**Background**

An agricultural research institute tests guidance, crop sensing and mapping on its own plots. Its robotics team needs a driverless wheeled field vehicle that carries changing sets of instruments between trials. The team will run and repair the vehicles itself and build five a year. A small steel fabrication and machine shop will make the parts. It has no budget for dies or moulds, and two people do all the assembly.

**Goals**

- Carry 125 kg of instruments on a flat deck of at least 1.7 x 0.55 m that the team can rearrange.
- Drive at 7 km/h or more on soft soil. Climb a 20 degree bank, and stand on it with the power off.
- Turn on a 2 m radius, measured to the vehicle's middle, without dragging the wheels sideways across the plots.
- Let each wheel rise and fall at least 40 mm over ruts.
- Work for one hour on a charge from a 48 V supply rated at 5.6 kW.
- Detect obstacles across the full width ahead. Any stop command must cut the drives and apply the brakes, and a welded power contact must bar a restart.

**Constraints**

- Length up to 2.7 m, for the trailer. Width up to 1.6 m with the wheels straight, for field gates. Height up to 2.1 m, for the barn door.
- At least 200 mm of ground clearance under rigid parts.
- Mass up to 650 kg without payload, to spare the soil.
- Outdoor use in dust and splashed mud, IP54.
- Stock wheels: tyres 760 mm across and 215 mm wide, on rims with six studs on a 139.7 mm circle and a 108 mm pilot bore.
- Survey antennas with 5/8-11 UNC threads, and a monitor with a 75 mm square hole pattern.
- Build cost of about 30,000 euros each, without the research instruments.

---

**What the field asks**

1. **Design mass.** My tally is 132 kg for wheels, hubs and axles, 76 for uprights and drives, 22 for suspension, 12 for steering and 377 for the frame and all it carries. That is about 619 kg. I size the rover for its limit, 650 + 125 = 775 kg. A wheel carries 775 x 9.81 / 4 = 1.9 kN.
2. **Traction.** A 20 degree bank pulls back with 775 x 9.81 x sin 20 = 2.60 kN. Soft soil adds about a tenth of the load on the wheels, 0.71 kN. On a 380 mm tyre radius that asks 315 N m from each wheel to climb, and 247 N m to stand still.

**Turning on a small plot**

3. **Both axles steer.** The wheelbase is 1200 mm, and at full stroke the outer wheel turns about 20 degrees and the inner one 25. The two angles point to turning radii of 1.2 and 1.8 m, so the tyres scrub a little. With one steered axle the same angles give about 3 m, which fails. Skid steering would drag the tyres across the plots.
4. **One electric jack per axle.** A motor for each wheel would need two more drives and amplifiers, which the price aim rules out. A 16 x 5 ball screw moves a carrier 52 mm each way, and two tie rods pull on arms that lean inward. I estimate 168 N m to turn a standing wheel, still to be tested. Both wheels together ask 2.4 kN when straight and 2.9 kN at full lock, where the inner wheel's lever shrinks to 91 mm. The jack is rated at 4 kN. Its motor gives 4.8 N m, or 5.4 kN through the screw at 90%, before guide friction.

**Clearance and ruts**

5. **Double wishbones.** The spine's rails start 280 mm above the ground. A beam axle below them would need 50 mm for travel, so any beam deeper than 30 mm would break the 200 mm clearance. Wishbones 378 mm long swing 7.5 degrees each way and give about 51 mm at the wheel.
6. **Struts.** Bought gas struts, 300 mm between eyes, move about 0.64 mm per millimetre of wheel travel. A laden corner of the frame weighs 1.2 kN and, with its share of the suspension and drive, asks about 2.0 kN of its strut, an empty one 1.5 kN. The strut gives 1.75 kN at mid stroke, halfway between them, and 45 N/mm. The stops are inside the strut.

**Drive in each wheel**

7. **Four wheel motors.** One central motor would need shafts and differentials where the batteries, charger and inverter sit. Each wheel has a 3.8 N m motor and a 50:1 reducer. At 85% they give 160 N m rated, and the amplifier limits the peak to 440 N m. Level soft soil asks 72 N m. At 60 rpm the rover does 8.6 km/h.
8. **Brakes.** A spring-applied brake of 6 N m on each motor holds 300 N m at the wheel, against 247.
9. **A live axle on its own bearings.** Taper rollers 30208 and 30207 carry the wheel, so the reducer's gears don't. A side load of 0.8 x 1.9 kN at the tyre's radius, with the overhung weight, bends the axle with about 640 N m. That is about 180 MPa at the keyway of the 35 mm seat, so the axle is 42CrMo4. The hub has six studs on 139.7 mm and a 107.8 mm pilot.

**Batteries as the backbone**

10. **Lithium blocks.** Eight 12.8 V lithium iron phosphate blocks, each with its own cell protection, form a 60 Ah and an 80 Ah string, 7.2 kWh at 51.2 V. They weigh 76 kg. Lead blocks would be cheaper, but at 192 kg they would take the rover to 735 kg. Two blocks lie in the spine and three on each side tray, between the axles.
11. **Frame.** Two pairs of 30 mm square rails stand 176 mm apart, which passes a 169 mm battery. On two diagonal wheels the frame twists under 3.8 kN at each, so the upper rails and the tower tubes up to the deck are S355 with 4 mm walls. Most of the rest is S235.
12. **Two like ends.** Front and rear use the same axle parts, which halves the number of axle jigs.

**A deck that keeps changing**

13. **Plywood, 15 mm thick, 1900 x 620 mm.** The team can drill it with hand tools for each new layout. Aluminium plate of like stiffness would cost more.
14. **Instrument mounts.** The rear antenna stands on a mast with a turned 5/8-11 stud, and the front one is held by a bolt of that thread. The monitor bracket is drilled 75 mm square.

**Stopping**

15. **Two channels.** The tail button, front sensing edge, guard fields of both scanners and radio stop act on a safety relay. It drops two contactors in series and the brakes' supply. Mirror contacts bar a restart if one contactor has welded.
16. **Front cover.** The sensing edge is 1.45 m wide, on one curved blade. An edge of 1.22 m would be half a kilogram lighter, but leave about 90 mm of each tyre's path bare. The scanner's field is wider still, but looks over anything lower than about half a metre. A second scanner, at the same height, looks back from the tail, which has no bumper.

**Making five a year**

- Frame tubes: sawn, drilled and welded. Closed tubes need a vent hole.
- Plates, boxes, trays and covers: laser-cut and folded with plain bends. Thin walls take clinch or rivet nuts.
- Axles, hubs and bearing housings: turned. The uprights' seats are bored after welding, so distortion doesn't reach the bearings.
- Jack: drawn aluminium tube between milled ends.
- Sensor head and hood: aluminium sheet, to save mass high up and forward.
- Motors, reducers, brakes, struts, ball joints, rod ends and electrics: bought.

**Cables**

- Each wheel's motor conduit and signal lead rise in a free loop with slack for lock and droop.
- Every lead to an axle box unplugs, so the box draws out once the nose is off.
- The leads between cabinet and spine part at two plugs under the cabinet floor. With the mains, scanner, bumper, beacon and radio leads loosened too, the deck lifts off to change the spine's batteries.

**Assembly**

1. Weld and coat the frame, wishbones, uprights and boxes.
2. Build the jacks on the bench, slide them into the spine and screw them down. Slide in the charger and the inverter from the spine's ends.
3. Build each drive on its upright. Shim the bearings to 0.05 mm of end play.
4. Hang the lower wishbone, set the upright on it and add the upper wishbone, strut and tie rod.
5. Fit the axle boxes, noses, batteries and power parts. Charge both strings full before they are joined, and draw a boot over every battery post.
6. Lower the equipped deck with a hoist, as it is too heavy for two people, and screw it down, then add masts, bumper, scanners, hood and wheels.
7. Set the toe, and try the stop loop with the wheels raised.

**Check against the brief**

- Length 2.57 m over edge and tail scanner, width 1.45 m at the edge, height 1.87 m at the radio aerial, against 2.7, 1.6 and 2.1: met.
- Clearance: met, 234 mm under the lower ball joints. The spine keeps about 217 mm with the struts closed.
- Mass: not shown yet, about 619 kg against 650 as drawn. With lead blocks it would be 619 + 116 = 735 kg. The 31 kg left must also carry the cables and the stronger jacks below, so both must be added to the tally before release and the finished rover weighed.
- Deck size: met, 1.9 x 0.62 m against 1.7 x 0.55, though the cabinet, guard and sensor head stand on about half of it. Payload of 125 kg: included in the loads above when centred; deck bending and frame twist to be tested.
- Speed: met by calculation, 8.6 km/h against 7.
- Bank: to be tested for grip and heat. Climbing takes 315 of 440 N m peak, about twice the rating, so only short climbs are possible. The institute must name the bank's length, for the motors' heating to be worked out. Holding takes 247 of 300 N m at the limit of 775 kg; with lead blocks it would take 274, a thin margin. The lithium blocks leave the brakes a fifth to spare, to be proved on the bank with a full deck.
- Turning: radius met, 1.8 m at worst against 2 by calculation; rolling without drag missed. With one common centre the outer wheel would stand at about 14 degrees, not 20, so the steering arms must lean in further, on a stroke short enough to keep the inner one off dead centre, and stronger jacks must make up for the inner wheel's shorter lever. Lean, stroke and jack force have to be worked out together, and the tyre scrub tested.
- Wheel travel: met by calculation only near the temperature of charging, about 51 mm each way from mid stroke against 40. A full or an empty deck shifts the strut by 250 / 45 = 5.6 mm and the wheel by 9, which leaves about 42 mm of rise laden and of fall empty. If cables and stronger jacks use up the 31 kg left, each strut bears 0.12 kN more and the frame sits 4 mm lower, which leaves only 38 mm of rise laden. So the charge must be raised to suit the finished rover's weight, by up to 0.12 kN. A deck loaded off centre needs the charge trimmed to suit. The gas force changes by about 6 N per degree, so 10 degrees use up the 2 mm to spare: the struts need more stroke, or a new charge by season.
- Supply: 48 V, and four motors at 29 A draw 5.6 kW. A full hour of that takes 5.6 / 7.2 = 78% of the charge: met by calculation, to be tested. Level soft soil takes 72 / 160 of that power, 2.5 kW, which leaves 3.1 for steering and electronics. Lithium blocks give 5.6 kW for an hour, which lead blocks are unlikely to do.
- IP54: to be tested on drives and boxes. Monitor and vision computer are sealed models, as open ones would be for dry days only. The computer has ribs in place of a fan and fits the rear guard; its heat is to be tested. An insulating, splash-proof boot covers each of the 16 battery posts. The distribution block and fuses above the spine's batteries aren't sealed and need a splash-proof box, which the model lacks.
- Obstacles ahead: to be tested. The contact edge spans more than the tyres' 1.40 m, and the tail has its own scanner in the stop loop for reversing unmanned. Things lower than 0.36 m ahead, or about half a metre behind, still go unnoticed. What only the edge meets is struck: from 8.6 km/h the brakes need over half a metre, and the edge yields 35 mm. Lower scanners or a slower unmanned speed must be settled with the institute.
- Stop and restart lock: provided, to be tested.
- Rims, antennas and monitor: met. The listed 215/85 R16 tyre is nominally 772 mm across, not 760, so another must be chosen or the institute asked.
- Cost: not costed, and the lithium blocks, tail scanner and sealed models raise it, so the sum must be checked against the 30,000 euros. One jack per axle, the plywood deck and like ends serve it. No part that the shop makes needs a die or mould.

To the institute: the model that follows doesn't have the new steering arms and stronger jacks. They hold up its release, as do the open points on mass, wheel travel, tyres, obstacles and splash.

design.py (build123d, millimetres) builds the pieces and their assembly, and ends with product, the parts list, where each made piece names the folder of its shop programs. Its other words: bodies: what moves as one, the first standing still; joins: how the copies of a body hold; joints: a tree, each at 0 in the pose drawn; stops: copies that meet at the end of a range; loops: pins that close a linkage; couples: gears, screws, belts and cables; rolls: how it runs on the floor; springs: their two ends; cables: drawn only; order: each copy with the way it comes from, and how far; show: about six seconds of the product at work; along: threaded on before the wire is fixed; carries: the load of its use; yearly: how many are made in a year; spec: the ratings, loads, sizes and flows of such a product; drives: what moves each axis; tools: tool points with their payload; tolerances: datums, sizes and fits that matter, by piece. Part 1 of 6:

FILE: design.py
"""Agricultural research rover: four driven wheels on double wishbones, both axles steered.
x points to its left, y to its rear, z up. The chassis is two like axle modules, back to back."""
from functools import cache
from math import cos, hypot, radians, sin, tan

from build123d import *


# Thin walls take rivet nuts or clinch nuts. Screws in tapped holes go in with medium thread lock, or with a nylon patch where they touch plastics
RIVET_HOLE, RIVET_HEAD, RIVET_L, RIVET_THREAD = 9, 10, 14.5, 6.5  # blind rivet nut M6
CLINCH = {4: (5.4, 7.9, 2), 6: (8.7, 11, 4)}  # hole, body, height
EDGE_BREAK = 0.3  # on sheet and tube that a hand meets and that is too large to tumble

# Wheels
WHEELBASE, TRACK = 1200, 1180
TYRE_R, TYRE_W, TREAD_DEPTH, TREAD_PITCHES = 380, 215, 10, 48
RIM_SEAT_R, RIM_FLANGE_R, RIM_W, RIM_DISC_T, RIM_WINDOWS = 203, 218, 188, 6, 8  # rim 16 x 7J
BEAD_R = RIM_SEAT_R - 2.5  # stretched onto the seat
STUDS, STUD_PCD, RIM_BORE = 6, 139.7, 108  # wheel flange 6 x 139.7

# Frame
TUBE, TUBE_WALL = 30, 3
UPPER_RAIL_WALL, UPPER_RAIL_CORNER = 4, 6  # hot-finished tube
SPINE_X, SPINE_Y = 118, 930  # outer faces and ends of the rails; the 176 between them pass a battery of 169
RAIL_X, POST_Y = SPINE_X - TUBE / 2, SPINE_Y - TUBE / 2
LOWER_RAIL_Z, UPPER_RAIL_Z = 295, 525
DECK_RAIL_X, DECK_RAIL_Z = 165, 770
SPINE_FLOOR, SPINE_TOP, UNDER_RAIL = LOWER_RAIL_Z + TUBE / 2, UPPER_RAIL_Z + TUBE / 2, DECK_RAIL_Z - TUBE / 2
CROSS_YS, CROSS_HOLE_X = (-480, -720, -890), 50
BEARER_L = 600
CHANNEL_GAP, CHANNEL_T, CHANNEL_DEPTH, CHANNEL_Z = 40, 4, 45, 270
SADDLE_L, SADDLE_W, SADDLE_T = 370, 60, 8
TOWER_D, TOWER_WALL, TOWER_LEAN = 20, 4, 22  # seamless tube, wall
TOWER_Z = SPINE_TOP + SADDLE_T
TOWER_H = UNDER_RAIL - TOWER_Z
GUSSET_Z, GUSSET_H, GUSSET_T = 650, 80, 4
CHEEK_T, CHEEK_X, CHEEK_H = 5, 250, 50
FORK_X = SPINE_X + 0.5  # the nose slides over the coated spine, and its bolts draw the fork shut
NOSE_X, NOSE_T, NOSE_COVER_T = FORK_X + TUBE, 4, 4
NOSE_LINE = [(-945, 780), (-1065, 600), (-1065, 490)]  # y, z of the cover's outside
NOSE_HOLES, LINK_T = [(-1035, 495), (-1010, 520)], 3
STAY_YS, STAY_L, STAY_H, STAY_T = (-790, -850), 140, 100, 6
STOP_BUTTON_AT, TAIL_SCREW_AT = 130, (17, 42)  # down the cover's slope; from the button

# Suspension, seen from the middle of an axle, x outward
KINGPIN_X, BALL_RISE = 520, 125
ARM_L, ARM_SPREAD = 378, 120
ARM_ANGLES, ARM_SWING = (-6, 4), 7.5  # lower and upper wishbone; the swing gives 50 mm at the wheel
PIVOTS = [(KINGPIN_X - ARM_L * cos(radians(a)), TYRE_R + s * BALL_RISE - ARM_L * sin(radians(a))) for a, s in zip(ARM_ANGLES, (-1, 1))]
LEG_D, LEG_WALL, LEG_L, LEG_ANGLE = 22, 3, 316, 17.5
EYE_D, EYE_BORE, EYE_L, BUSH_L, BUSH_FLANGE_T = 30, 23, 36, 16.5, 1.5
SLEEVE_D, PIVOT_SLEEVE_L = 20, CHANNEL_GAP - 0.6  # it enters the coated channel, and is 0.4 longer than the eye with its bushes
SLEEVE_PLAY = 0.25  # comes off the sleeve: its plating grows, and the bushes close as they are pressed in and swell in the damp
APEX_X, APEX_T, APEX_D, BALL_SEAT_D, BALL_SHOULDER = 340, 25, 56, 40, 3  # the ball joint's flange bears so far from the ball
TAB_T, TAB_GAP, STRUT_EYE = 5, 24, (290, 42)  # the eye, on the upper wishbone
STRUT_TOP, STRUT_D, STRUT_BUMP, STRUT_DROOP = Vector(228, 0, 762), 38, 34.1, 32.3  # the strut's stops end the swing
UPRIGHT_X, UPRIGHT_T, UPRIGHT_W, LUG_Z = 458, 12, 150, 79
STEER_ARM = (470, 150)

# Wheel drive; places along the axle are from the rover's middle
SEAT_D, DRIVE_PCD, DRIVE_FLANGE_D = 100, 128, 146
PILOT_R = SEAT_D / 2 - 0.005  # g6: both pilots together stray less than the axle's play in the reducer
HOUSING_X, HOUSING_L, HOUSING_FLANGE_T, CUP_SEATS = UPRIGHT_X + UPRIGHT_T, 94, 10, (30, 64)
INNER_BEARING, OUTER_BEARING = (40, 80, 19.75, 18, 16), (35, 72, 18.25, 17, 15)  # ISO 355: 30208, 30207
CUP_RS = [size[1] / 2 - 0.02 for size in (INNER_BEARING, OUTER_BEARING)]  # N7
CONE_SEAT_R, HUB_SEAT_R = INNER_BEARING[0] / 2 + 0.01, OUTER_BEARING[0] / 2 - 0.02  # k6; a slip fit under hub and outer cone
AXLE_X = HOUSING_X + CUP_SEATS[0] - INNER_BEARING[2]
HUB_X = HOUSING_X + CUP_SEATS[1] + OUTER_BEARING[2]
HUB_L, HUB_FACE, HUB_FLANGE_T, HUB_FLANGE_D, HUB_PILOT, HUB_BOSS_D = 54, 28, 14, 170, 8, 90
AXLE_D, AXLE_THREAD, AXLE_WASHER_T = 35, (129, 164), 10
AXLE_STUB_R = AXLE_D / 2 - 0.04  # d7, in the reducer's hollow shaft
KEY_W, KEY_H, KEY_L, KEY_DEPTH, KEY_ZS = 10, 8, 45, 5, (-33, 99)  # DIN 6885 A
KEYWAY_R = AXLE_D / 2 + 3.3
CAP_D, CAP_L, CAP_SEAT, CAP_SCREW_Z = 100, 72, 17.5, 9
SPACER_X = AXLE_X + INNER_BEARING[3]
SHIM_T = 1  # DIN 988
SPACER_L = HUB_X - OUTER_BEARING[3] - SPACER_X - SHIM_T
O_RING, O_RING_ROOM = (84, 2), 1.6  # under hub cap and brake cover, squeezed 20%
REDUCER_L, MOTOR_L, MOTOR_D, BRAKE_L, COVER_L = 90, 116, 110, 34, 68
COVER_END_T, COVER_FLAT, COVER_SOCKET_Z, LEAD_D, LEAD_TIE_X = 4, 42.5, 55, 7, 282  # the lead of brake and encoder leaves sideways and is tied to the motor
MOTOR_X = UPRIGHT_X - REDUCER_L
BRAKE_X = MOTOR_X - MOTOR_L
BRAKE_PCD, COVER_PCD, ENCODER_PCD, DRIVE_RATIO = 68, 100, 52, 50

# Steering jack
JACK_Y, JACK_Z, JACK_STROKE, JACK_OVERRUN, JACK_LEAD = 211, 386, 52, 2, 5
JACK_HALF, JACK_END_T, JACK_END_W, JACK_END_TOP, JACK_SOCKET = 145, 30, 80, 51, 8
JACK_SHIFT = 30  # the casing lies so far off the middle, away from the motor, for the carrier's long tail
JACK_STUDS, JACK_STUD_L = [(-29, 44), (29, 44), (-18, -51), (18, -51)], 370  # they draw both ends onto the casing
JACK_SEAT_T, JACK_FOOT_PITCH, JACK_PCD, JACK_CAP_PCD = 12, 56, 84, 52
JACK_RISE = JACK_Z - SPINE_FLOOR - JACK_SEAT_T
CASING_D, CASING_BORE = 70, 60  # drawn cylinder tube
CARRIER_ENDS, CARRIER_D, CARRIER_BORE, POCKET_FLOOR = (-110, 65), 58, 18, 25
NUT_D, NUT_L, NUT_PCD = 28, 40, 38
RING_SEAT_D, RING_L, RING_GROOVE = 55, 15, (4, 19.2)  # ISO 10766; the groove, from the carrier's end
BLOCK_W, BLOCK_STEM, BLOCK_CORNER, BLOCK_STEM_H, BLOCK_L, BLOCK_H, BLOCK_SCREW_X = 24, 44, 8, 24, 106, 14, 12
SLEEVE_L, SLEEVE_OD, CUFF_L = 62, 80, 8
TIE_X, TIE_SPACER, TIE_D, TIE_SET_BACK = 38, 6, 18, 32
ROD_END_W, SENSOR_HOLE_X = 16, 76
TIE_INNER = Vector(TIE_X, JACK_Y, JACK_Z + POCKET_FLOOR + BLOCK_STEM_H + BLOCK_H + TIE_SPACER + ROD_END_W / 2)
TIE_OUTER = Vector(*STEER_ARM, TYRE_R + LUG_Z + UPRIGHT_T + TIE_SPACER + ROD_END_W / 2)
TIE_L = (TIE_OUTER - TIE_INNER).length - 2 * TIE_SET_BACK

# Batteries, on the left side; the right is the same turned round
TRAY_X, TRAY_Y, TRAY_Z, TRAY_T, TRAY_DEPTH = 610, 182, 363, 3, 60
OUTRIGGER_Y, OUTRIGGER_H, OUTRIGGER_L = 150, 50, 1200
PANEL_Y, PANEL_X, BAY_POST_L = 340, SPINE_X + TRAY_T, UNDER_RAIL - TRAY_T - TRAY_Z
SMALL_BATTERY, LARGE_BATTERY = (175, 230, 190), (330, 169, 195)
BAY_POST_X, BATTERY_PAD_T = PANEL_X + 3 + TUBE / 2, 5
BATTERY_X = BAY_POST_X + TUBE / 2 + BATTERY_PAD_T
STACK_X, TOP_BATTERY = BATTERY_X + SMALL_BATTERY[0], (BATTERY_X + LARGE_BATTERY[0] / 2, 20)
STACK_Z = TRAY_Z + SMALL_BATTERY[2]
STACK_TOP = STACK_Z + LARGE_BATTERY[2]
BAY_PAD_T, RAIL_PAD_T = 4.5, RAIL_X - (TUBE + LARGE_BATTERY[1]) / 2  # sponge on the lips and rails of the spine's bay, and in the straps, takes up the batteries' scatter
BAY_BATTERY_Y, BAY_ROD_X, BAY_LIP_Y, BAY_LIP_H = LARGE_BATTERY[0] / 2, RAIL_X, LARGE_BATTERY[0] + BAY_PAD_T, 25
POWER_PLATE = (160, 500, 6)
POWER_Z = TRAY_Z + LARGE_BATTERY[2] + POWER_PLATE[2]
STRAP_T, STRAP_R, STRAP_W, STRAP_EAR, STRAP_PAD_T, STRAP_ZS = 2, 3, 40, 36, 2.5, (485, 620)
CLAMP_BAR_T = 8
HOOP_X, HOOP_Y, HOOP_Z, HOOP_KNEE, HOOP_D, HOOP_WALL, HOOP_R, HOOP_HOLES = 505, 130, 772, 58, 20, 2, 40, (360, 405)
HOOP_H = HOOP_Z - TRAY_Z
HOOP_LINE = [(0, 0), (0, HOOP_H - HOOP_KNEE), (-HOOP_KNEE, HOOP_H), (DECK_RAIL_X + TUBE / 2 - HOOP_X, HOOP_H)]
ISOLATOR_AT, ISOLATOR_PITCH = (255, 590), 140  # y, z
PANEL_WAYS, ISOLATOR_WAYS = [(-42, 722), (82, 722), (-94, 583), (-130, 600)], [(230, 625), (280, 600)]  # cable ways, y and z
HAND_HOLE, HAND_HOLE_AT = (130, 110), (-235, 665)  # to the fuses and the axle box's plugs

# Boxes
BOX_T, LID_DEPTH, LID_GAP, LID_SCREW_DROP = 2, 26, 0.1, 17
AXLE_BOX, AXLE_BOX_Y = (296, 400, 170), 25
CABINET, CABINET_Y = (606, 600, 264), 202
AXLE_VENT, CABINET_VENT, VENT_CUT, VENT_SCREW = (110, 78), (166, 148), 88, 50  # y, z in the box
MOTOR_SOCKET = (-160, 95)  # y, z
SOCKET_PLATE, SOCKET_PLATE_Z, SOCKET_PLATE_SCREWS = (270, 100), 92, [(x, z) for x in (-125, 125) for z in (-38, 38)]
SIGNAL_SOCKETS, RELEASE_SOCKET = [(-100, 20), (100, 20)], (-20, -12)  # x, z on the plate
FEED_SOCKETS, STEERING_SOCKET, INNER_SOCKETS = [(-22, 75), (22, 75)], (95, 80), [(50, 120), (-50, 120)]  # every lead unplugs, so that the box draws out
CHASSIS_PLATE_T, EAR_T, EAR = 6, 3, 8
TRACTION_AMP, STEERING_AMP, TERMINALS = (100, 160, 50), (80, 110, 35), (44, 60, 85)
TRACTION_AMPS, STEERING_AMP_AT, TERMINALS_AT = [(-75, -85), (75, -85)], (70, 95), (0, -20)
BOARD, BOARD_AT, BOARD_HOLES, STANDOFF_H = (100, 120, 1.6), (-75, 95), [(x, y) for x in (-45, 45) for y in (-55, 55)], 10
BOARD_PLUGS = {"cabinet": (20, 52), "steering sensor": (-25, 52), "wheel 1": (-20, -52), "wheel 2": (20, -52), "fans": (-42, 30),
               "amplifier 1": (42, -29), "amplifier 2": (42, -1), "amplifier 3": (42, 30)}
CABINET_BOLTS = [(x, y) for x in (-230, 230) for y in (-220, 220)]
CABINET_UNITS = {"Guidance computer": ((240, 200, 90), (-80, 105)), "Satellite receiver": ((130, 170, 55), (140, 105)), "Converter 24 V": ((100, 160, 45), (140, -110)),
                 "Converter 12 V": ((100, 160, 45), (10, -110)), "Safety relay": ((45, 100, 110), (-130, -110))}  # size, place
POWER_UNITS = {"Main contactor": ((60, 60, 62), [(-45, -105), (-45, -200)]), "Distribution block": ((90, 70, 50), [(0, 0)]),
               "String fuse": ((30, 70, 50), [(-40, 196), (28, 196)]), "Service fuses": ((50, 60, 50), [(28, -190)])}
GLAND_PLATE, GLAND_PLATE_Z = (550, 130), 97
GLAND_PLATE_SCREWS = [(x, z) for x in (-262, 0, 262) for z in (-55, 55)]
CABINET_SOCKETS, CABINET_SMALL_SOCKETS, CABINET_GLANDS = [(-232, -5), (-176, 24)], [(172, 28), (-130, -28)], [(221, 0), (185, -28), (228, 30), (228, -30)]  # x, z on the plate
SWITCH_AT, SWITCH_SIZE = (25, -10), (64, 210, 28)

# Deck and what stands on it
DECK_W, DECK_L, DECK_T, DECK_Z = 620, 1900, 15, 800
DECK_WAY_D, MAINS_WAY = 56, (100, 678)  # under the cabinet's floor sockets and the vision computer
DECK_SCREW_YS = (-860, -200, 535, 880)
HEAD_Y, HEAD_W, HEAD_CORNER, HEAD_H, HEAD_T, HEAD_BASE_T, HEAD_ROOF_T = -815, 250, 22, 207, 2, 6, 5
HEAD_BOLTS, HEAD_SOCKET, HEAD_LAMP = [(x, y) for x in (-90, 90) for y in (-60, 90)], (-20, 182), (-45, 165)
HEAD_SCREW_Y, HEAD_SCREW_Z, VIDEO_SOCKET = 55, 24, (-148, 68)
SNOUT_X, SNOUT_LINE = 70, [(-HEAD_W / 2, HEAD_H), (-243, 159), (-200, 30), (-HEAD_W / 2, 0)]
CAMERA_PITCH, DRUM_D, DRUM_H, DRUM_PCD, DRUM_WAY = 84, 230, 36, 205, (-58, 0)
DRUM_PAD_AT, DRUM_SCREW_ANGLE, DRUM_SCREW_Z = (20, -48), 218, 27
MAST_D, MAST_WALL, FOOT_D, FOOT_T, FOOT_H, FOOT_PCD, FOOT_SCREW_Z, BACKING_T = 25, 3, 70, 10, 92, 54, 70, 5
RADIO_MASTS, RADIO_MAST_L = [(262, -372), (268, -446)], (800, 230)
BEACON_MAST_D, BEACON_MAST_WALL, BEACON_MAST_L, SOCKET_D, SOCKET_WALL, SOCKET_L, SOCKET_BOLT_ZS = 30, 4, 1378, 35, 2.3, 200, (90, 170)
BEACON_AT, BEACON_PLATE_T, BEACON_PCD = (TRAY_X + SOCKET_D / 2, 165, TRAY_Z - TRAY_DEPTH), 5, 56
DECK_POSTS, DECK_POST_D, DECK_POST_H = [(x, y) for x in (-142, 142) for y in (-295, -520)], 35, 165
GUARD_TUBE, GUARD_WALL, GUARD_X, GUARD_Y, GUARD_H, GUARD_BASE, GUARD_TOP = 20, 2, 280, 563, 340, 267, 152
GUARD_LEAN, GUARD_BOLT_YS, BRIDGE_W, BRIDGE_T = 20.5, (40, 215), 80, 5
GNSS_MAST_L, ADAPTOR_L, ADAPTOR_BORE = 355, 77, 50
DECK_UNITS = {"Interface box": ((-55, -607), [(-60, -40), (60, 45)]), "Gyro box": ((-70, -435), [(-45, 0), (45, 0)]),
              "Terminal hub": ((290, -880), [(0, 5), (0, 45)]), "Vision computer": ((0, 648), [(-210, 0), (210, 0)])}  # place, screws
SHELF_Z, SHELF_X, SHELF_Y = DECK_Z + CABINET[2], (-660, 150), (70, 420)
LEAF_X, LEAF_Y, LEAF_SCREWS = (-675, -445), (-265, 150), [(x, y) for x in (-620, -485) for y in (92, 128)]
SHELF_SCREWS = [(x, y) for x in (-250, 110) for y in (110, 380)]
MONITOR_POST, MONITOR_POST_D, MONITOR_POST_L = (-130, 200), 35, 285
MONITOR, MONITOR_TILT, VESA, VESA_DROP = (406, 305, 62), 23, 75, 48  # VESA 75
BRACKET_T, BRACKET_W, BRACKET_REACH, BRACKET_LEG, BRACKET_VESA = 5, 100, 131, 120, 70

# Scanner, hood and bumper
HOOD_ORIGIN, HOOD_SLOPE, HOOD_FOLD, HOOD_RIDGE, HOOD_T = (0, -1000, 770), 29, 24, 55, 2
HOOD_SPAN, HOOD_WING = (8, 324), [(12, 8), (216, 24), (220, 185), (62, 324)]  # out along the wing, down the slope
HOOD_CORNER, HOOD_PLUG_D, HOOD_PLUG_AT = 15, 22, (0, -105)
HOOD_SCREWS, HOOD_BAR_AT, HOOD_BAR_W, HOOD_BAR_T, HOOD_RIB_X, HOOD_RIB_L = (118, 168), 42, 32, 6, 36, 190
SCANNER_W, SCANNER_Y, SCANNER_Z = 155, -1156, 470
CRADLE_T, CRADLE_Z, CRADLE_H, CRADLE_SCREW_X, SCANNER_SCREW_YS = 3, 560, 60, 45, (-1098, -1128)
BUMPER_R, BUMPER_ARC, BUMPER_Y, BUMPER_Z, BUMPER_W, BUMPER_T = 1400, 29, -1290, 365, 25, 20  # radius and y of the rail's front face; the bow is level and leads the hood
EDGE_W, EDGE_H, EDGE_LIP, EDGE_ARC = 25, 45, 12, BUMPER_ARC + 1  # the safety edge stands forward from that face and runs past the rail's ends
BLADE_W, BLADE_T, BLADE_R, BLADE_TOP, BLADE_TIP = 230, 4, 80, 590, -1255
BLADE_SCREWS, CRADLE_SCREWS = [(x, z) for x in (-100, 100) for z in (505, 575)], [(x, CRADLE_Z) for x in (-CRADLE_SCREW_X, CRADLE_SCREW_X)]
STRIP_Y, STRIP_T, STRIP_SCREW_X = -1228, 3, 50

UP, DOWN, LEFT, RIGHT, BACK, FORE = (0, 0, 1), (0, 0, -1), (1, 0, 0), (-1, 0, 0), (0, 1, 0), (0, -1, 0)
BOTH, MIDDLE, CUT = (-1, 1), [(0, 0)], Mode.SUBTRACT


# Features: each works on the part that is being built

def block(x0, x1, y0, y1, z0, z1, corner=0, plane=Plane.XY, mode=Mode.ADD):
    with BuildSketch(plane.offset(z0)) as outline:
        with Locations(((x0 + x1) / 2, (y0 + y1) / 2)):
            Rectangle(abs(x1 - x0), abs(y1 - y0))
        if corner:
            fillet(outline.vertices(), corner)
    extrude(outline.sketch, z1 - z0, dir=plane.z_dir, mode=mode)


def pad(length, width, z0, z1, corner=0, points=MIDDLE, plane=Plane.XY, mode=Mode.ADD):
    with BuildSketch(plane.offset(z0)) as outline:
        with Locations(*points):
            RectangleRounded(length, width, corner) if corner else Rectangle(length, width)
    extrude(outline.sketch, z1 - z0, dir=plane.z_dir, mode=mode)


def slab(points, z0, z1, corner=0, plane=Plane.XY, mode=Mode.ADD):
    with BuildSketch(plane.offset(z0)) as outline:
        Polygon(*points, align=None)
        if corner:
            fillet(outline.vertices(), corner)
    extrude(outline.sketch, z1 - z0, dir=plane.z_dir, mode=mode)


def slot(length, width, z0, z1, points=MIDDLE, turn=0, plane=Plane.XY, mode=Mode.ADD):
    with BuildSketch(plane.offset(z0)) as outline:
        with Locations(*points):
            SlotOverall(length, width, rotation=turn)
    extrude(outline.sketch, z1 - z0, dir=plane.z_dir, mode=mode)


def hexagon(flats, z0, z1, mode=Mode.ADD):
    with BuildSketch(Plane.XY.offset(z0)) as outline:
        RegularPolygon(flats / 2, 6, major_radius=False)
    extrude(outline.sketch, z1 - z0, mode=mode)


def boss(d, z0, z1, points=MIDDLE, plane=Plane.XY, mode=Mode.ADD):
    with BuildSketch(plane.offset(z0)) as outline:
        with Locations(*points):
            Circle(d / 2)
    extrude(outline.sketch, z1 - z0, dir=plane.z_dir, mode=mode)


def holes(d, z0, z1, points=MIDDLE, plane=Plane.XY):
    boss(d, z0, z1, points, plane, CUT)


def blind_taps(d, pitch, depth, plane, points=MIDDLE):
    """Threads down from the plane, each with its tap drill three pitches deeper."""
    holes(d, -depth, 0, points, plane)
    holes(round(d - pitch, 1), -depth - 3 * pitch, 0, points, plane)


def rivet_nut_holes(points):
    """Through the top wall of a frame tube, countersunk for a flush head."""
    with Locations(*[(x, y, TUBE / 2) for x, y in points]):
        CounterSinkHole(RIVET_HOLE / 2, RIVET_HEAD / 2, TUBE / 2, 90)


def spin(*points, mode=Mode.ADD):
    """Revolves an outline of (radius, z) about z."""
    with BuildSketch(Plane.XZ) as outline:
        Polygon(*points, align=None)
    revolve(outline.sketch, Axis.Z, mode=mode)


def ring(d, bore, length, edge=0.5):
    """A turned ring on z = 0, chamfered outside and in."""
    r, b = d / 2, bore / 2
    spin((b + edge, 0), (r - edge, 0), (r, edge), (r, length - edge), (r - edge, length), (b + edge, length), (b, length - edge), (b, edge))


def box_tube(width, height, wall, length, plane, corner=None):
    corner = corner or 2 * wall
    pad(width, height, -length / 2, length / 2, corner, plane=plane)
    pad(width - 2 * wall, height - 2 * wall, -length / 2, length / 2, corner - wall, plane=plane, mode=CUT)


def round_tube(d, wall, z0, z1, plane=Plane.XY):
    boss(d, z0, z1, plane=plane)
    holes(d - 2 * wall, z0, z1, plane=plane)


def mitre(length, angle):
    """Cuts both ends of an upright tube, parallel to each other."""
    for end, keep in ((-1, Keep.TOP), (1, Keep.BOTTOM)):
        split(bisect_by=Plane((0, 0, end * length / 2), z_dir=(0, sin(radians(angle)), cos(radians(angle)))), keep=keep)


def fold(line, thickness, radius, z0, z1, plane=Plane.XY):
    """Bent sheet that lies to the left of the line, with that inside radius at each bend."""
    line = [Vector(*p) for p in line]
    ways = [(b - a).normalized() for a, b in zip(line, line[1:])]
    lefts = [Vector(-w.Y, w.X) for w in [ways[0], *ways, ways[-1]]]
    other = [p + (a + b) * (thickness / (1 + a.dot(b))) for p, a, b in zip(line, lefts, lefts[1:])]
    with BuildSketch(plane.offset(z0)) as section:
        Polygon(*[(p.X, p.Y) for p in line + other[::-1]], align=None)
        for k in range(1, len(line) - 1):
            inside, outside = (other[k], line[k]) if ways[k - 1].cross(ways[k]).Z > 0 else (line[k], other[k])
            fillet(section.vertices().sort_by_distance(outside)[0], radius + thickness)
            fillet(section.vertices().sort_by_distance(inside)[0], radius)
    extrude(section.sketch, z1 - z0, dir=plane.z_dir)


def break_edges(sheet, thickness, size):
    """Chamfers the cut outline on both sides of a flat or folded sheet; a size of 0 leaves it as cut."""
    sides = sheet.faces().filter_by(lambda face: all(abs(edge.length - thickness) > 0.001 for edge in face.edges()))
    rims = [edge for side in sides for edge in side.outer_wire().edges()]
    if size:
        chamfer([edge for edge in rims if rims.count(edge) == 1], size)


def break_ends(tube, axis):
    """Chamfers both sawn ends of an open tube, outside and in."""
    first, *_, last = tube.edges().group_by(axis)
    chamfer(first + last, EDGE_BREAK)


# Places

def circle(pcd, count, start=0):
    return [(pcd / 2 * cos(radians(start + 360 * k / count)), pcd / 2 * sin(radians(start + 360 * k / count))) for k in range(count)]


def pair(x, y=0):
    return [(-x, y), (x, y)]


def ears(size):
    """The two fixing holes of a boxed unit."""
    return [(0, s * (size[1] / 2 + EAR)) for s in BOTH]


def at(x, y, z, way=UP, across=None):
    return Location(Plane((x, y, z), x_dir=across, z_dir=way))


def spots(points, z=0, way=UP):
    return [at(x, y, z, way) for x, y in points]


def each(frames, *places):
    return [frame * place for frame in frames for place in places]


def point(frame, *xyz):
    return tuple((frame * Pos(*xyz)).position)


def heading(frame, way=UP):
    return tuple((frame * Pos(*way)).position - frame.position)


def slope(line, along):
    """The plane on the outside of a sheet that follows a line in y and z, so far from its first point."""
    a, b = (Vector(0, *p) for p in line)
    way = (b - a).normalized()
    return Plane(a + way * along, x_dir=LEFT, z_dir=(0, way.Z, -way.Y))


NOSE_Y = NOSE_LINE[1][0]
CRADLE_Y = NOSE_Y - BLADE_T
STOP_BUTTON_PLANE = slope(NOSE_LINE[:2], STOP_BUTTON_AT)
CAMERA_PLANE = slope(SNOUT_LINE[1:3], 68)
HOOD = Pos(HOOD_ORIGIN) * Rot(HOOD_SLOPE, 0, 0)
WINGS = [Plane(Pos(s * HOOD_RIDGE, 0, 0) * Rot(0, s * HOOD_FOLD, 0)) for s in BOTH]
VESA_PLANE = Plane((-BRACKET_REACH - BRACKET_VESA * sin(radians(MONITOR_TILT)), 0, BRACKET_T - BRACKET_VESA * cos(radians(MONITOR_TILT))),
                   x_dir=FORE, z_dir=(-cos(radians(MONITOR_TILT)), 0, sin(radians(MONITOR_TILT))))
VESA_HOLES = [(x * VESA / 2, y * VESA / 2) for x in BOTH for y in BOTH]
WISHBONES = [Pos(x, 0, z) * Rot(0, -a, 0) for (x, z), a in zip(PIVOTS, ARM_ANGLES)]
STRUT_FOOT = Vector(point(WISHBONES[1], STRUT_EYE[0], 0, STRUT_EYE[1]))
STRUT_L = (STRUT_FOOT - STRUT_TOP).length
DRIVE_HOLES, MOTOR_HOLES, JACK_HOLES = circle(DRIVE_PCD, 8, 22.5), circle(DRIVE_PCD, 4, 45), circle(JACK_PCD, 4, 45)
BRAKE_HOLES, COVER_HOLES, ENCODER_HOLES, JACK_CAP_HOLES = circle(BRAKE_PCD, 3, 30), circle(COVER_PCD, 3), circle(ENCODER_PCD, 2), circle(JACK_CAP_PCD, 4)
STUD_HOLES, FOOT_HOLES, DRUM_HOLES, NUT_HOLES = circle(STUD_PCD, STUDS, 15), circle(FOOT_PCD, 3, 60), circle(DRUM_PCD, 4, 45), circle(NUT_PCD, 4, 45)


# Frame

@cache
def make_lower_rail():
    with BuildPart() as rail:
        box_tube(TUBE, TUBE, TUBE_WALL, 2 * SPINE_Y, Plane.XZ)
        holes(9, -TUBE, TUBE, [(s * y, 0) for y in STAY_YS for s in BOTH], Plane.YZ)
        holes(7, -TUBE, TUBE)  # anchors the bay rod
        break_ends(rail, Axis.Y)
    return rail.part


@cache
def make_upper_rail():
    with BuildPart() as rail:
        box_tube(TUBE, TUBE, UPPER_RAIL_WALL, 2 * SPINE_Y, Plane.XZ, UPPER_RAIL_CORNER)
        holes(9, -TUBE, TUBE, pair(POST_Y), Plane.YZ)
        holes(9, -TUBE, TUBE)  # for the bay rod
        break_ends(rail, Axis.Y)
    return rail.part


@cache
def make_cross_member():
    with BuildPart() as member:
        box_tube(TUBE, TUBE, TUBE_WALL, 2 * (SPINE_X - TUBE), Plane.YZ)
        rivet_nut_holes(pair(CROSS_HOLE_X))  # they also vent the tube for welding
    return member.part


@cache
def make_deck_rail():
    with BuildPart() as rail:
        box_tube(TUBE, TUBE, TUBE_WALL, 2 * (SPINE_Y - TUBE), Plane.XZ)
        rivet_nut_holes([(0, y) for y in DECK_SCREW_YS])
    return rail.part


@cache
def make_deck_bearer():
    with BuildPart() as bearer:
        box_tube(TUBE, TUBE, TUBE_WALL, BEARER_L, Plane.YZ)
        break_ends(bearer, Axis.X)
    return bearer.part


@cache
def make_outrigger():
    with BuildPart() as outrigger:
        box_tube(TUBE, OUTRIGGER_H, TUBE_WALL, OUTRIGGER_L, Plane.YZ)
        holes(7, -OUTRIGGER_H, OUTRIGGER_H, pair(STACK_X))
    return outrigger.part


@cache
def make_pivot_channel():
    half = CHANNEL_GAP / 2 + CHANNEL_T
    with BuildPart() as channel:
        fold([(CHANNEL_DEPTH, half), (0, half), (0, -half), (CHANNEL_DEPTH, -half)], CHANNEL_T, 4, 0, SPINE_TOP - CHANNEL_Z)
        holes(12.2, -half, half, [(x - SPINE_X, z - CHANNEL_Z) for x, z in PIVOTS], Plane.XZ)  # drilled in line after bending; welded on with the sleeves bolted in
    return channel.part


@cache
def make_saddle():
    with BuildPart() as saddle:
        pad(SADDLE_L, SADDLE_W, 0, SADDLE_T, 8)
        holes(8, 0, SADDLE_T)
    return saddle.part


@cache
def make_tower_tube():
    with BuildPart() as tube:
        round_tube(TOWER_D, TOWER_WALL, -TOWER_H, TOWER_H)
        mitre(TOWER_H / cos(radians(TOWER_LEAN)), TOWER_LEAN)
        holes(3, -TOWER_D, 0, [(0, -80)], Plane.XZ)  # vent
    return tube.part


@cache
def make_tower_gusset():
    low = ARM_SPREAD - (GUSSET_Z - TOWER_Z) * tan(radians(TOWER_LEAN)) - TOWER_D / 2 / cos(radians(TOWER_LEAN))
    high = low - GUSSET_H * tan(radians(TOWER_LEAN))
    with BuildPart() as gusset:
        slab([(-low, 0), (low, 0), (high, GUSSET_H), (-high, GUSSET_H)], -GUSSET_T / 2, GUSSET_T / 2, plane=Plane.YZ)
    return gusset.part


@cache
def make_strut_cheek():
    """Two of them span the deck rails over each axle and hold the struts' upper eyes. z = 0 is the deck's underside."""
    with BuildPart() as cheek:
        block(-CHEEK_X, CHEEK_X, -CHEEK_H, 0, -CHEEK_T / 2, CHEEK_T / 2, 20, Plane.XZ)
        pad(TUBE + 0.2, 2 * TUBE, -CHEEK_T, CHEEK_T, 0, pair(DECK_RAIL_X), Plane.XZ, CUT)
        holes(10.3, -CHEEK_T, CHEEK_T, pair(STRUT_TOP.X, STRUT_TOP.Z - DECK_Z + DECK_T), Plane.XZ)
    return cheek.part


JACK_FEET = [(s * (JACK_HALF + JACK_END_T / 2) - JACK_SHIFT, t * JACK_FOOT_PITCH / 2) for s in BOTH for t in BOTH]


@cache
def make_jack_seat(edge=EDGE_BREAK):
    with BuildPart() as seat:
        pad(2 * (JACK_HALF + JACK_END_T), JACK_END_W + 4, 0, JACK_SEAT_T, 5, [(-JACK_SHIFT, 0)])
        holes(9, 0, JACK_SEAT_T, JACK_FEET)
        holes(4, 0, JACK_SEAT_T, pair(SENSOR_HOLE_X))
        break_edges(seat, JACK_SEAT_T, edge)
    return seat.part


@cache
def make_battery_tray(edge=EDGE_BREAK):
    length = TRAY_X - PANEL_X
    with BuildPart() as tray:
        fold([(TRAY_Y, -TRAY_DEPTH), (TRAY_Y, 0), (-TRAY_Y, 0), (-TRAY_Y, -TRAY_DEPTH)], TRAY_T, 3, 0, length - 8, Plane.YZ)
        fold([(length, -TRAY_DEPTH), (length, 0), (0, 0)], TRAY_T, 3, 8 - TRAY_Y, TRAY_Y - 8, Plane.XZ)
        holes(9, -TRAY_T, 0, [(STACK_X - PANEL_X, s * OUTRIGGER_Y) for s in BOTH])
        break_edges(tray, TRAY_T, edge)
    return tray.part


@cache
def make_bay_floor():
    with BuildPart() as floor:
        fold([(BAY_LIP_Y, BAY_LIP_H), (BAY_LIP_Y, 0), (-BAY_LIP_Y, 0), (-BAY_LIP_Y, BAY_LIP_H)], TRAY_T, 3, -SPINE_X, SPINE_X, Plane.YZ)
        holes(9, -TRAY_T, 0, pair(BAY_ROD_X))
    return floor.part


STRAP_SCREWS = [(y + s * (size[1] / 2 + STRAP_PAD_T + STRAP_EAR - 12), z) for y, size, z in zip((0, TOP_BATTERY[1]), (SMALL_BATTERY, LARGE_BATTERY), STRAP_ZS) for s in BOTH]
ISOLATOR_SCREWS = [(ISOLATOR_AT[0] + s * ISOLATOR_PITCH / 2, ISOLATOR_AT[1]) for s in BOTH]


@cache
def make_bay_panel():
    """The wall between the spine's battery bay and a side tray; its flange carries the deck rail."""
    side = Plane.YZ.shift_origin((0, 0, -TRAY_Z))
    with BuildPart() as panel:
        fold([(DECK_RAIL_X + TUBE / 2 - SPINE_X - 5, UNDER_RAIL - TRAY_Z), (0, UNDER_RAIL - TRAY_Z), (0, -TRAY_T)], TRAY_T, 3, -PANEL_Y, PANEL_Y, Plane.XZ)
        holes(20, 0, TRAY_T, PANEL_WAYS, side)
        holes(30, 0, TRAY_T, ISOLATOR_WAYS, side)
        pad(*HAND_HOLE, 0, TRAY_T, 20, [HAND_HOLE_AT], side, CUT)
        holes(CLINCH[6][0], 0, TRAY_T, STRAP_SCREWS + ISOLATOR_SCREWS, side)
    return panel.part


@cache
def make_bay_post():
    """Stiffens the panel under the deck rail; the straps draw the batteries against it"""
    with BuildPart() as post:
        box_tube(TUBE, TUBE, TUBE_WALL, BAY_POST_L, Plane.XY)
        holes(3, 0, TUBE, [(0, -170)], Plane.XZ)  # vent
    return post.part


@cache
def make_battery_hoop():
    with BuildPart() as hoop:
        with BuildLine(Plane.XZ) as path:
            FilletPolyline(*HOOP_LINE, radius=HOOP_R)
        with BuildSketch():
            Circle(HOOP_D / 2)
            Circle(HOOP_D / 2 - HOOP_WALL, mode=CUT)
        sweep(path=path.line)
        holes(5.5, -HOOP_D, HOOP_D, [(x - HOOP_X, HOOP_H) for x in HOOP_HOLES], Plane.XZ)
    return hoop.part


@cache
def make_mast_socket():
    with BuildPart() as socket:
        round_tube(SOCKET_D, SOCKET_WALL, 0, SOCKET_L)
        holes(6.6, -SOCKET_D, SOCKET_D, [(0, z) for z in SOCKET_BOLT_ZS], Plane.YZ)
    return socket.part


@cache
def make_mast_gusset():
    """Ties the beacon's socket back to the tray"""
    with BuildPart() as gusset:
        slab([(-90, 0), (0, 0), (0, 130), (-10, 130), (-90, 10)], -GUSSET_T / 2, GUSSET_T / 2, plane=Plane.XZ)
    return gusset.part


# Nose and tail: the same weldment, bolted over each end of the spine

NOSE_FOOT = LOWER_RAIL_Z - TUBE / 2
NOSE_TOP = UNDER_RAIL - 2  # passes under the deck bearer
POST_L = NOSE_TOP - NOSE_FOOT


@cache
def make_nose_post():
    with BuildPart() as post:
        box_tube(TUBE, TUBE, TUBE_WALL, POST_L, Plane.XY)
        break_ends(post, Axis.Z)
        holes(9, -TUBE, TUBE, [(0, UPPER_RAIL_Z - NOSE_FOOT - POST_L / 2)], Plane.YZ)
    return post.part


@cache
def make_nose_stay():
    with BuildPart() as stay:
        slab([(0, 0), (STAY_L, 0), (STAY_L, STAY_H - 25), (STAY_L - 25, STAY_H), (0, STAY_H)], -STAY_T / 2, STAY_T / 2, plane=Plane.YZ)
        holes(10, -STAY_T, STAY_T, [(y + SPINE_Y - TUBE, TUBE / 2) for y in STAY_YS], Plane.YZ)
    return stay.part


@cache
def make_nose_cheek(edge=EDGE_BREAK):
    side, (brow, top) = Plane.YZ.shift_origin((0, SPINE_Y, -NOSE_FOOT)), NOSE_LINE[0]
    back = TUBE - SPINE_Y
    with BuildPart() as cheek:
        slab([*NOSE_LINE, (brow, NOSE_FOOT), (back, NOSE_FOOT), (back, NOSE_TOP), (-SPINE_Y - 2, NOSE_TOP), (-SPINE_Y - 2, top)], -NOSE_T / 2, NOSE_T / 2, plane=side)
        holes(9, -NOSE_T, NOSE_T, [(-POST_Y, UPPER_RAIL_Z)], side)
        holes(4, -NOSE_T, NOSE_T, NOSE_HOLES, side)
        break_edges(cheek, NOSE_T, edge)
    return cheek.part


@cache
def make_nose_cover():
    home = Pos(0, SPINE_Y, -NOSE_FOOT)
    with BuildPart() as cover:
        fold(NOSE_LINE, NOSE_COVER_T, 4, -NOSE_X, NOSE_X, Plane.YZ.shift_origin(home.position))
        holes(22.3, -NOSE_COVER_T, 0, plane=Plane(home * STOP_BUTTON_PLANE.location))  # IEC 60947-5-1 button hole; a cable way in the nose
        holes(4, -NOSE_COVER_T, 0, [TAIL_SCREW_AT], Plane(home * STOP_BUTTON_PLANE.location))
        holes(CLINCH[6][0], -NOSE_COVER_T, 0, CRADLE_SCREWS + BLADE_SCREWS, Plane(home * Plane.XZ.offset(-NOSE_Y).location))
    return cover.part


def hood_line(reach, drop=0):
    """Across the hood, from its left wing to its right, so far below its top."""
    fold_by = radians(HOOD_FOLD)
    ridge = (HOOD_RIDGE - drop * tan(fold_by / 2), -drop)
    tip = (ridge[0] + reach * cos(fold_by), ridge[1] - reach * sin(fold_by))
    return [tip, ridge, (-ridge[0], ridge[1]), (-tip[0], tip[1])]


@cache
def make_hood(edge=EDGE_BREAK):
    root = HOOD_WING[0][0]
    with BuildPart() as hood:
        fold(hood_line(root), HOOD_T, 4, *HOOD_SPAN, Plane.XZ)
        for s, wing in zip(BOTH, WINGS):
            with BuildSketch(wing) as outline:
                Polygon(*[(s * out, -down) for out, down in HOOD_WING + [(root, HOOD_SPAN[1])]], align=None)
                fillet(outline.vertices().filter_by(lambda corner: abs(corner.X) > root + 1), HOOD_CORNER)
            extrude(outline.sketch, HOOD_T, dir=-wing.z_dir)
            holes(6.6, -HOOD_T, 0, [(s * out, -HOOD_BAR_AT) for out in HOOD_SCREWS], wing)
        holes(HOOD_PLUG_D, -HOOD_T, 0, [HOOD_PLUG_AT])
        break_edges(hood, HOOD_T, edge)
    return hood.part


@cache
def make_hood_bar():
    with BuildPart() as bar:
        fold(hood_line(HOOD_SCREWS[1] + 16, HOOD_T), HOOD_BAR_T, 6, HOOD_BAR_AT - HOOD_BAR_W / 2, HOOD_BAR_AT + HOOD_BAR_W / 2, Plane.XZ)
        for s, wing in zip(BOTH, WINGS):
            holes(6, -HOOD_T - HOOD_BAR_T, 0, [(s * out, -HOOD_BAR_AT) for out in HOOD_SCREWS], wing)
    return bar.part


@cache
def make_hood_rib():
    """Stands on the nose cover and carries the hood bar and the hood's ridge"""
    back, front, seat = HOOD_BAR_AT - HOOD_BAR_W / 2, HOOD_BAR_AT + HOOD_BAR_W / 2 + 0.5, HOOD_T + HOOD_BAR_T
    top = [Vector(point(HOOD, 0, -down, -drop)) for down, drop in ((back, seat), (front, seat), (front, HOOD_T), (HOOD_RIB_L, HOOD_T), (HOOD_RIB_L, 14))]
    foot = [slope(NOSE_LINE[:2], along).origin for along in (140, 55)]
    with BuildPart() as rib:
        slab([(p.Y - HOOD_ORIGIN[1], p.Z - HOOD_ORIGIN[2]) for p in top + foot], -NOSE_T / 2, NOSE_T / 2, plane=Plane.YZ)
    return rib.part


@cache
def make_scanner_cradle():
    half, reach = SCANNER_W / 2 + CRADLE_T, SCANNER_SCREW_YS[1] - CRADLE_Y - 14
    with BuildPart() as cradle:
        fold([(half, reach), (half, 0), (-half, 0), (-half, reach)], CRADLE_T, 3, -CRADLE_H / 2, CRADLE_H / 2)
        holes(6.6, 0, CRADLE_T, pair(CRADLE_SCREW_X), Plane.XZ)
        holes(6.6, -half, half, [(SCANNER_SCREW_YS[0] - CRADLE_Y, 0)], Plane.YZ)
        slot(12, 6.6, -half, half, [(SCANNER_SCREW_YS[1] - CRADLE_Y, 0)], 90, Plane.YZ, CUT)  # sets the tilt
    return cradle.part


@cache
def make_bumper_blade():
    floor = BUMPER_Z + BUMPER_T
    with BuildPart() as blade:
        with BuildSketch(Plane.YZ):
            with Locations((-BLADE_R - BLADE_T, BLADE_R + BLADE_T)):
                Circle(BLADE_R + BLADE_T)
                Circle(BLADE_R, mode=CUT)
                Rectangle(2 * BLADE_R, 2 * BLADE_R, align=(Align.MIN, Align.MAX), mode=Mode.INTERSECT)
        extrude(amount=BLADE_W / 2, both=True)
        block(-BLADE_W / 2, BLADE_W / 2, -BLADE_T, 0, BLADE_R + BLADE_T, BLADE_TOP - floor)
        block(-BLADE_W / 2, BLADE_W / 2, BLADE_TIP - NOSE_Y, -BLADE_R - BLADE_T, 0, BLADE_T)
        holes(7, 0, BLADE_T, [(x, z - floor) for x, z in BLADE_SCREWS + CRADLE_SCREWS], Plane.XZ)
        holes(7, 0, BLADE_T, pair(STRIP_SCREW_X, STRIP_Y - NOSE_Y))
    return blade.part


@cache
def make_clamp_strip():
    with BuildPart() as strip:
        pad(140, 20, 0, STRIP_T, 2)
        holes(6.6, 0, STRIP_T, pair(STRIP_SCREW_X))
    return strip.part


@cache
def make_bumper_rail(edge=EDGE_BREAK):
    with BuildPart() as rail:
        with BuildSketch():
            with BuildLine(mode=Mode.PRIVATE):
                bow = CenterArc((0, BUMPER_R), BUMPER_R - BUMPER_W / 2, 270 - BUMPER_ARC, 2 * BUMPER_ARC)
            SlotArc(bow, BUMPER_W)
        extrude(amount=BUMPER_T, dir=UP)
        block(-80, 80, 10, STRIP_Y - BUMPER_Y + 25, 0, BUMPER_T, 8)
        holes(6, 0, BUMPER_T, pair(STRIP_SCREW_X, STRIP_Y - BUMPER_Y))
        break_edges(rail, BUMPER_T, edge)
    return rail.part


@cache
def make_earthing_link():
    with BuildPart() as link:
        slot(140, 20, 0, LINK_T, [(60, 0)])
        holes(4.5, 0, LINK_T)
        holes(9, 0, LINK_T, [(120, 0)])
    return link.part


# Suspension

@cache
def make_wishbone_leg():
    """Runs along x from the middle of the eye, to which it is notched."""
    with BuildPart() as leg:
        round_tube(LEG_D, LEG_WALL, 5, LEG_L, Plane.YZ)
        holes(EYE_D, -EYE_L, EYE_L, plane=Plane(Rot(0, 0, LEG_ANGLE) * Plane.XZ.location))
    return leg.part


@cache
def make_wishbone_eye():
    with BuildPart() as eye:
        ring(EYE_D, EYE_BORE, EYE_L)
    return eye.part


@cache
def make_wishbone_apex():
    """Takes both legs square on. The ball joint is pressed into its ring from the stud's side, so that the rover's weight seats it on its flange."""
    s, c, r, ball = sin(radians(LEG_ANGLE)), cos(radians(LEG_ANGLE)), APEX_D / 2, ARM_L - APEX_X
    x, y = LEG_L * c - APEX_X, ARM_SPREAD - LEG_L * s
    half = [(ball, r), (0, r), (x + 15 * s, y + 15 * c), (x - 15 * s, y - 15 * c)]
    with BuildPart() as apex:
        slab(half + [(a, -b) for a, b in half[::-1]], -APEX_T / 2, APEX_T / 2)
        boss(APEX_D, -APEX_T / 2, APEX_T / 2, [(ball, 0)])
        block(ball - r, ball + r, -r, r, -APEX_T / 2, -BALL_SHOULDER, mode=CUT)
        holes(BALL_SEAT_D, -APEX_T, APEX_T, [(ball, 0)])  # H7, bored after welding
    return apex.part


@cache
def make_strut_tab():
    x, z = STRUT_EYE[0] - APEX_X, STRUT_EYE[1] - APEX_T / 2
    with BuildPart() as tab:
        slab([(-40, 0), (-4, 0), (-4, 6), (x + 9, z + 15), (x - 8, z + 15), (x - 16, z + 5), (x - 16, z - 9)], -TAB_T / 2, TAB_T / 2, plane=Plane.XZ)
        holes(10.3, -TAB_T, TAB_T, [(x, z)], Plane.XZ)
    return tab.part


@cache
def make_pivot_sleeve():
    """The bolt, at 80 N m, draws the channel onto it with 38 kN: 200 MPa in tempered steel. The bushes run on it."""
    with BuildPart() as sleeve:
        ring(SLEEVE_D - SLEEVE_PLAY, 12.2, PIVOT_SLEEVE_L, 0.4)
    return sleeve.part


@cache
def make_upright_plate():
    w = UPRIGHT_W / 2
    with BuildPart() as plate:
        slab([(LUG_Z, -45), (LUG_Z, 45), (35, w), (-35, w), (-LUG_Z, 45), (-LUG_Z, -45), (-35, -w), (35, -w)], 0, UPRIGHT_T)
        holes(SEAT_D, 0, UPRIGHT_T)  # H7: centres both the reducer and the bearing housing
        holes(9, 0, UPRIGHT_T, DRIVE_HOLES)
    return plate.part


LUG_ROOT = UPRIGHT_X - KINGPIN_X


@cache
def make_upright_lug():
    with BuildPart() as lug:
        slab([(LUG_ROOT, -45), (-40, -45), (20, -16), (20, 16), (-40, 45), (LUG_ROOT, 45)], 0, UPRIGHT_T, 4)
        holes(12.2, 0, UPRIGHT_T)
    return lug.part


@cache
def make_steering_arm():
    """The upright's upper lug, drawn out to the tie rod; turned over for the other side."""
    x, y = STEER_ARM[0] - KINGPIN_X, STEER_ARM[1]
    with BuildPart() as arm:
        slab([(LUG_ROOT, -45), (-40, -45), (20, -16), (20, 16), (x + 17, y + 18), (x - 18, y + 18), (LUG_ROOT, 45)], -UPRIGHT_T / 2, UPRIGHT_T / 2, 6)
        holes(12.2, -UPRIGHT_T, UPRIGHT_T, [(0, 0), (x, y)])
    return arm.part


# Wheel drive

@cache
def make_bearing_housing():
    (inner, outer), pilot, flange = CUP_RS, PILOT_R, DRIVE_FLANGE_D / 2
    with BuildPart() as housing:
        spin((inner + 1, -5), (pilot - 1, -5), (pilot, -4), (pilot, 0), (flange, 0), (flange, HOUSING_FLANGE_T), (48, HOUSING_FLANGE_T), (48, 32), (43, 37),
             (43, HOUSING_L - 1), (42, HOUSING_L), (outer + 1, HOUSING_L), (outer, HOUSING_L - 1), (outer, CUP_SEATS[1]), (33, CUP_SEATS[1]),
             (33, CUP_SEATS[0]), (inner, CUP_SEATS[0]), (inner, -4))
        holes(9, 0, HOUSING_FLANGE_T, DRIVE_HOLES)
    return housing.part


@cache
def make_axle():
    r, stub, seat, (relief, end) = HUB_SEAT_R, AXLE_STUB_R, CONE_SEAT_R, AXLE_THREAD
    with BuildPart() as axle:
        spin((0, -58), (stub - 1, -58), (stub, -57), (stub, -8), (25, -8), (25, 0), (seat, 0), (seat, 19), (19.8, 21), (19.8, 48), (r, 52), (r, relief - 6), (r - 1, relief - 5),
             (8, relief - 5), (8, relief), (10, relief), (10, end - 2), (8, end), (0, end))
        slot(KEY_L, KEY_W, AXLE_D / 2 - KEY_DEPTH, AXLE_D / 2, [(0, z) for z in KEY_ZS], 90, Plane.YZ, CUT)
    return axle.part
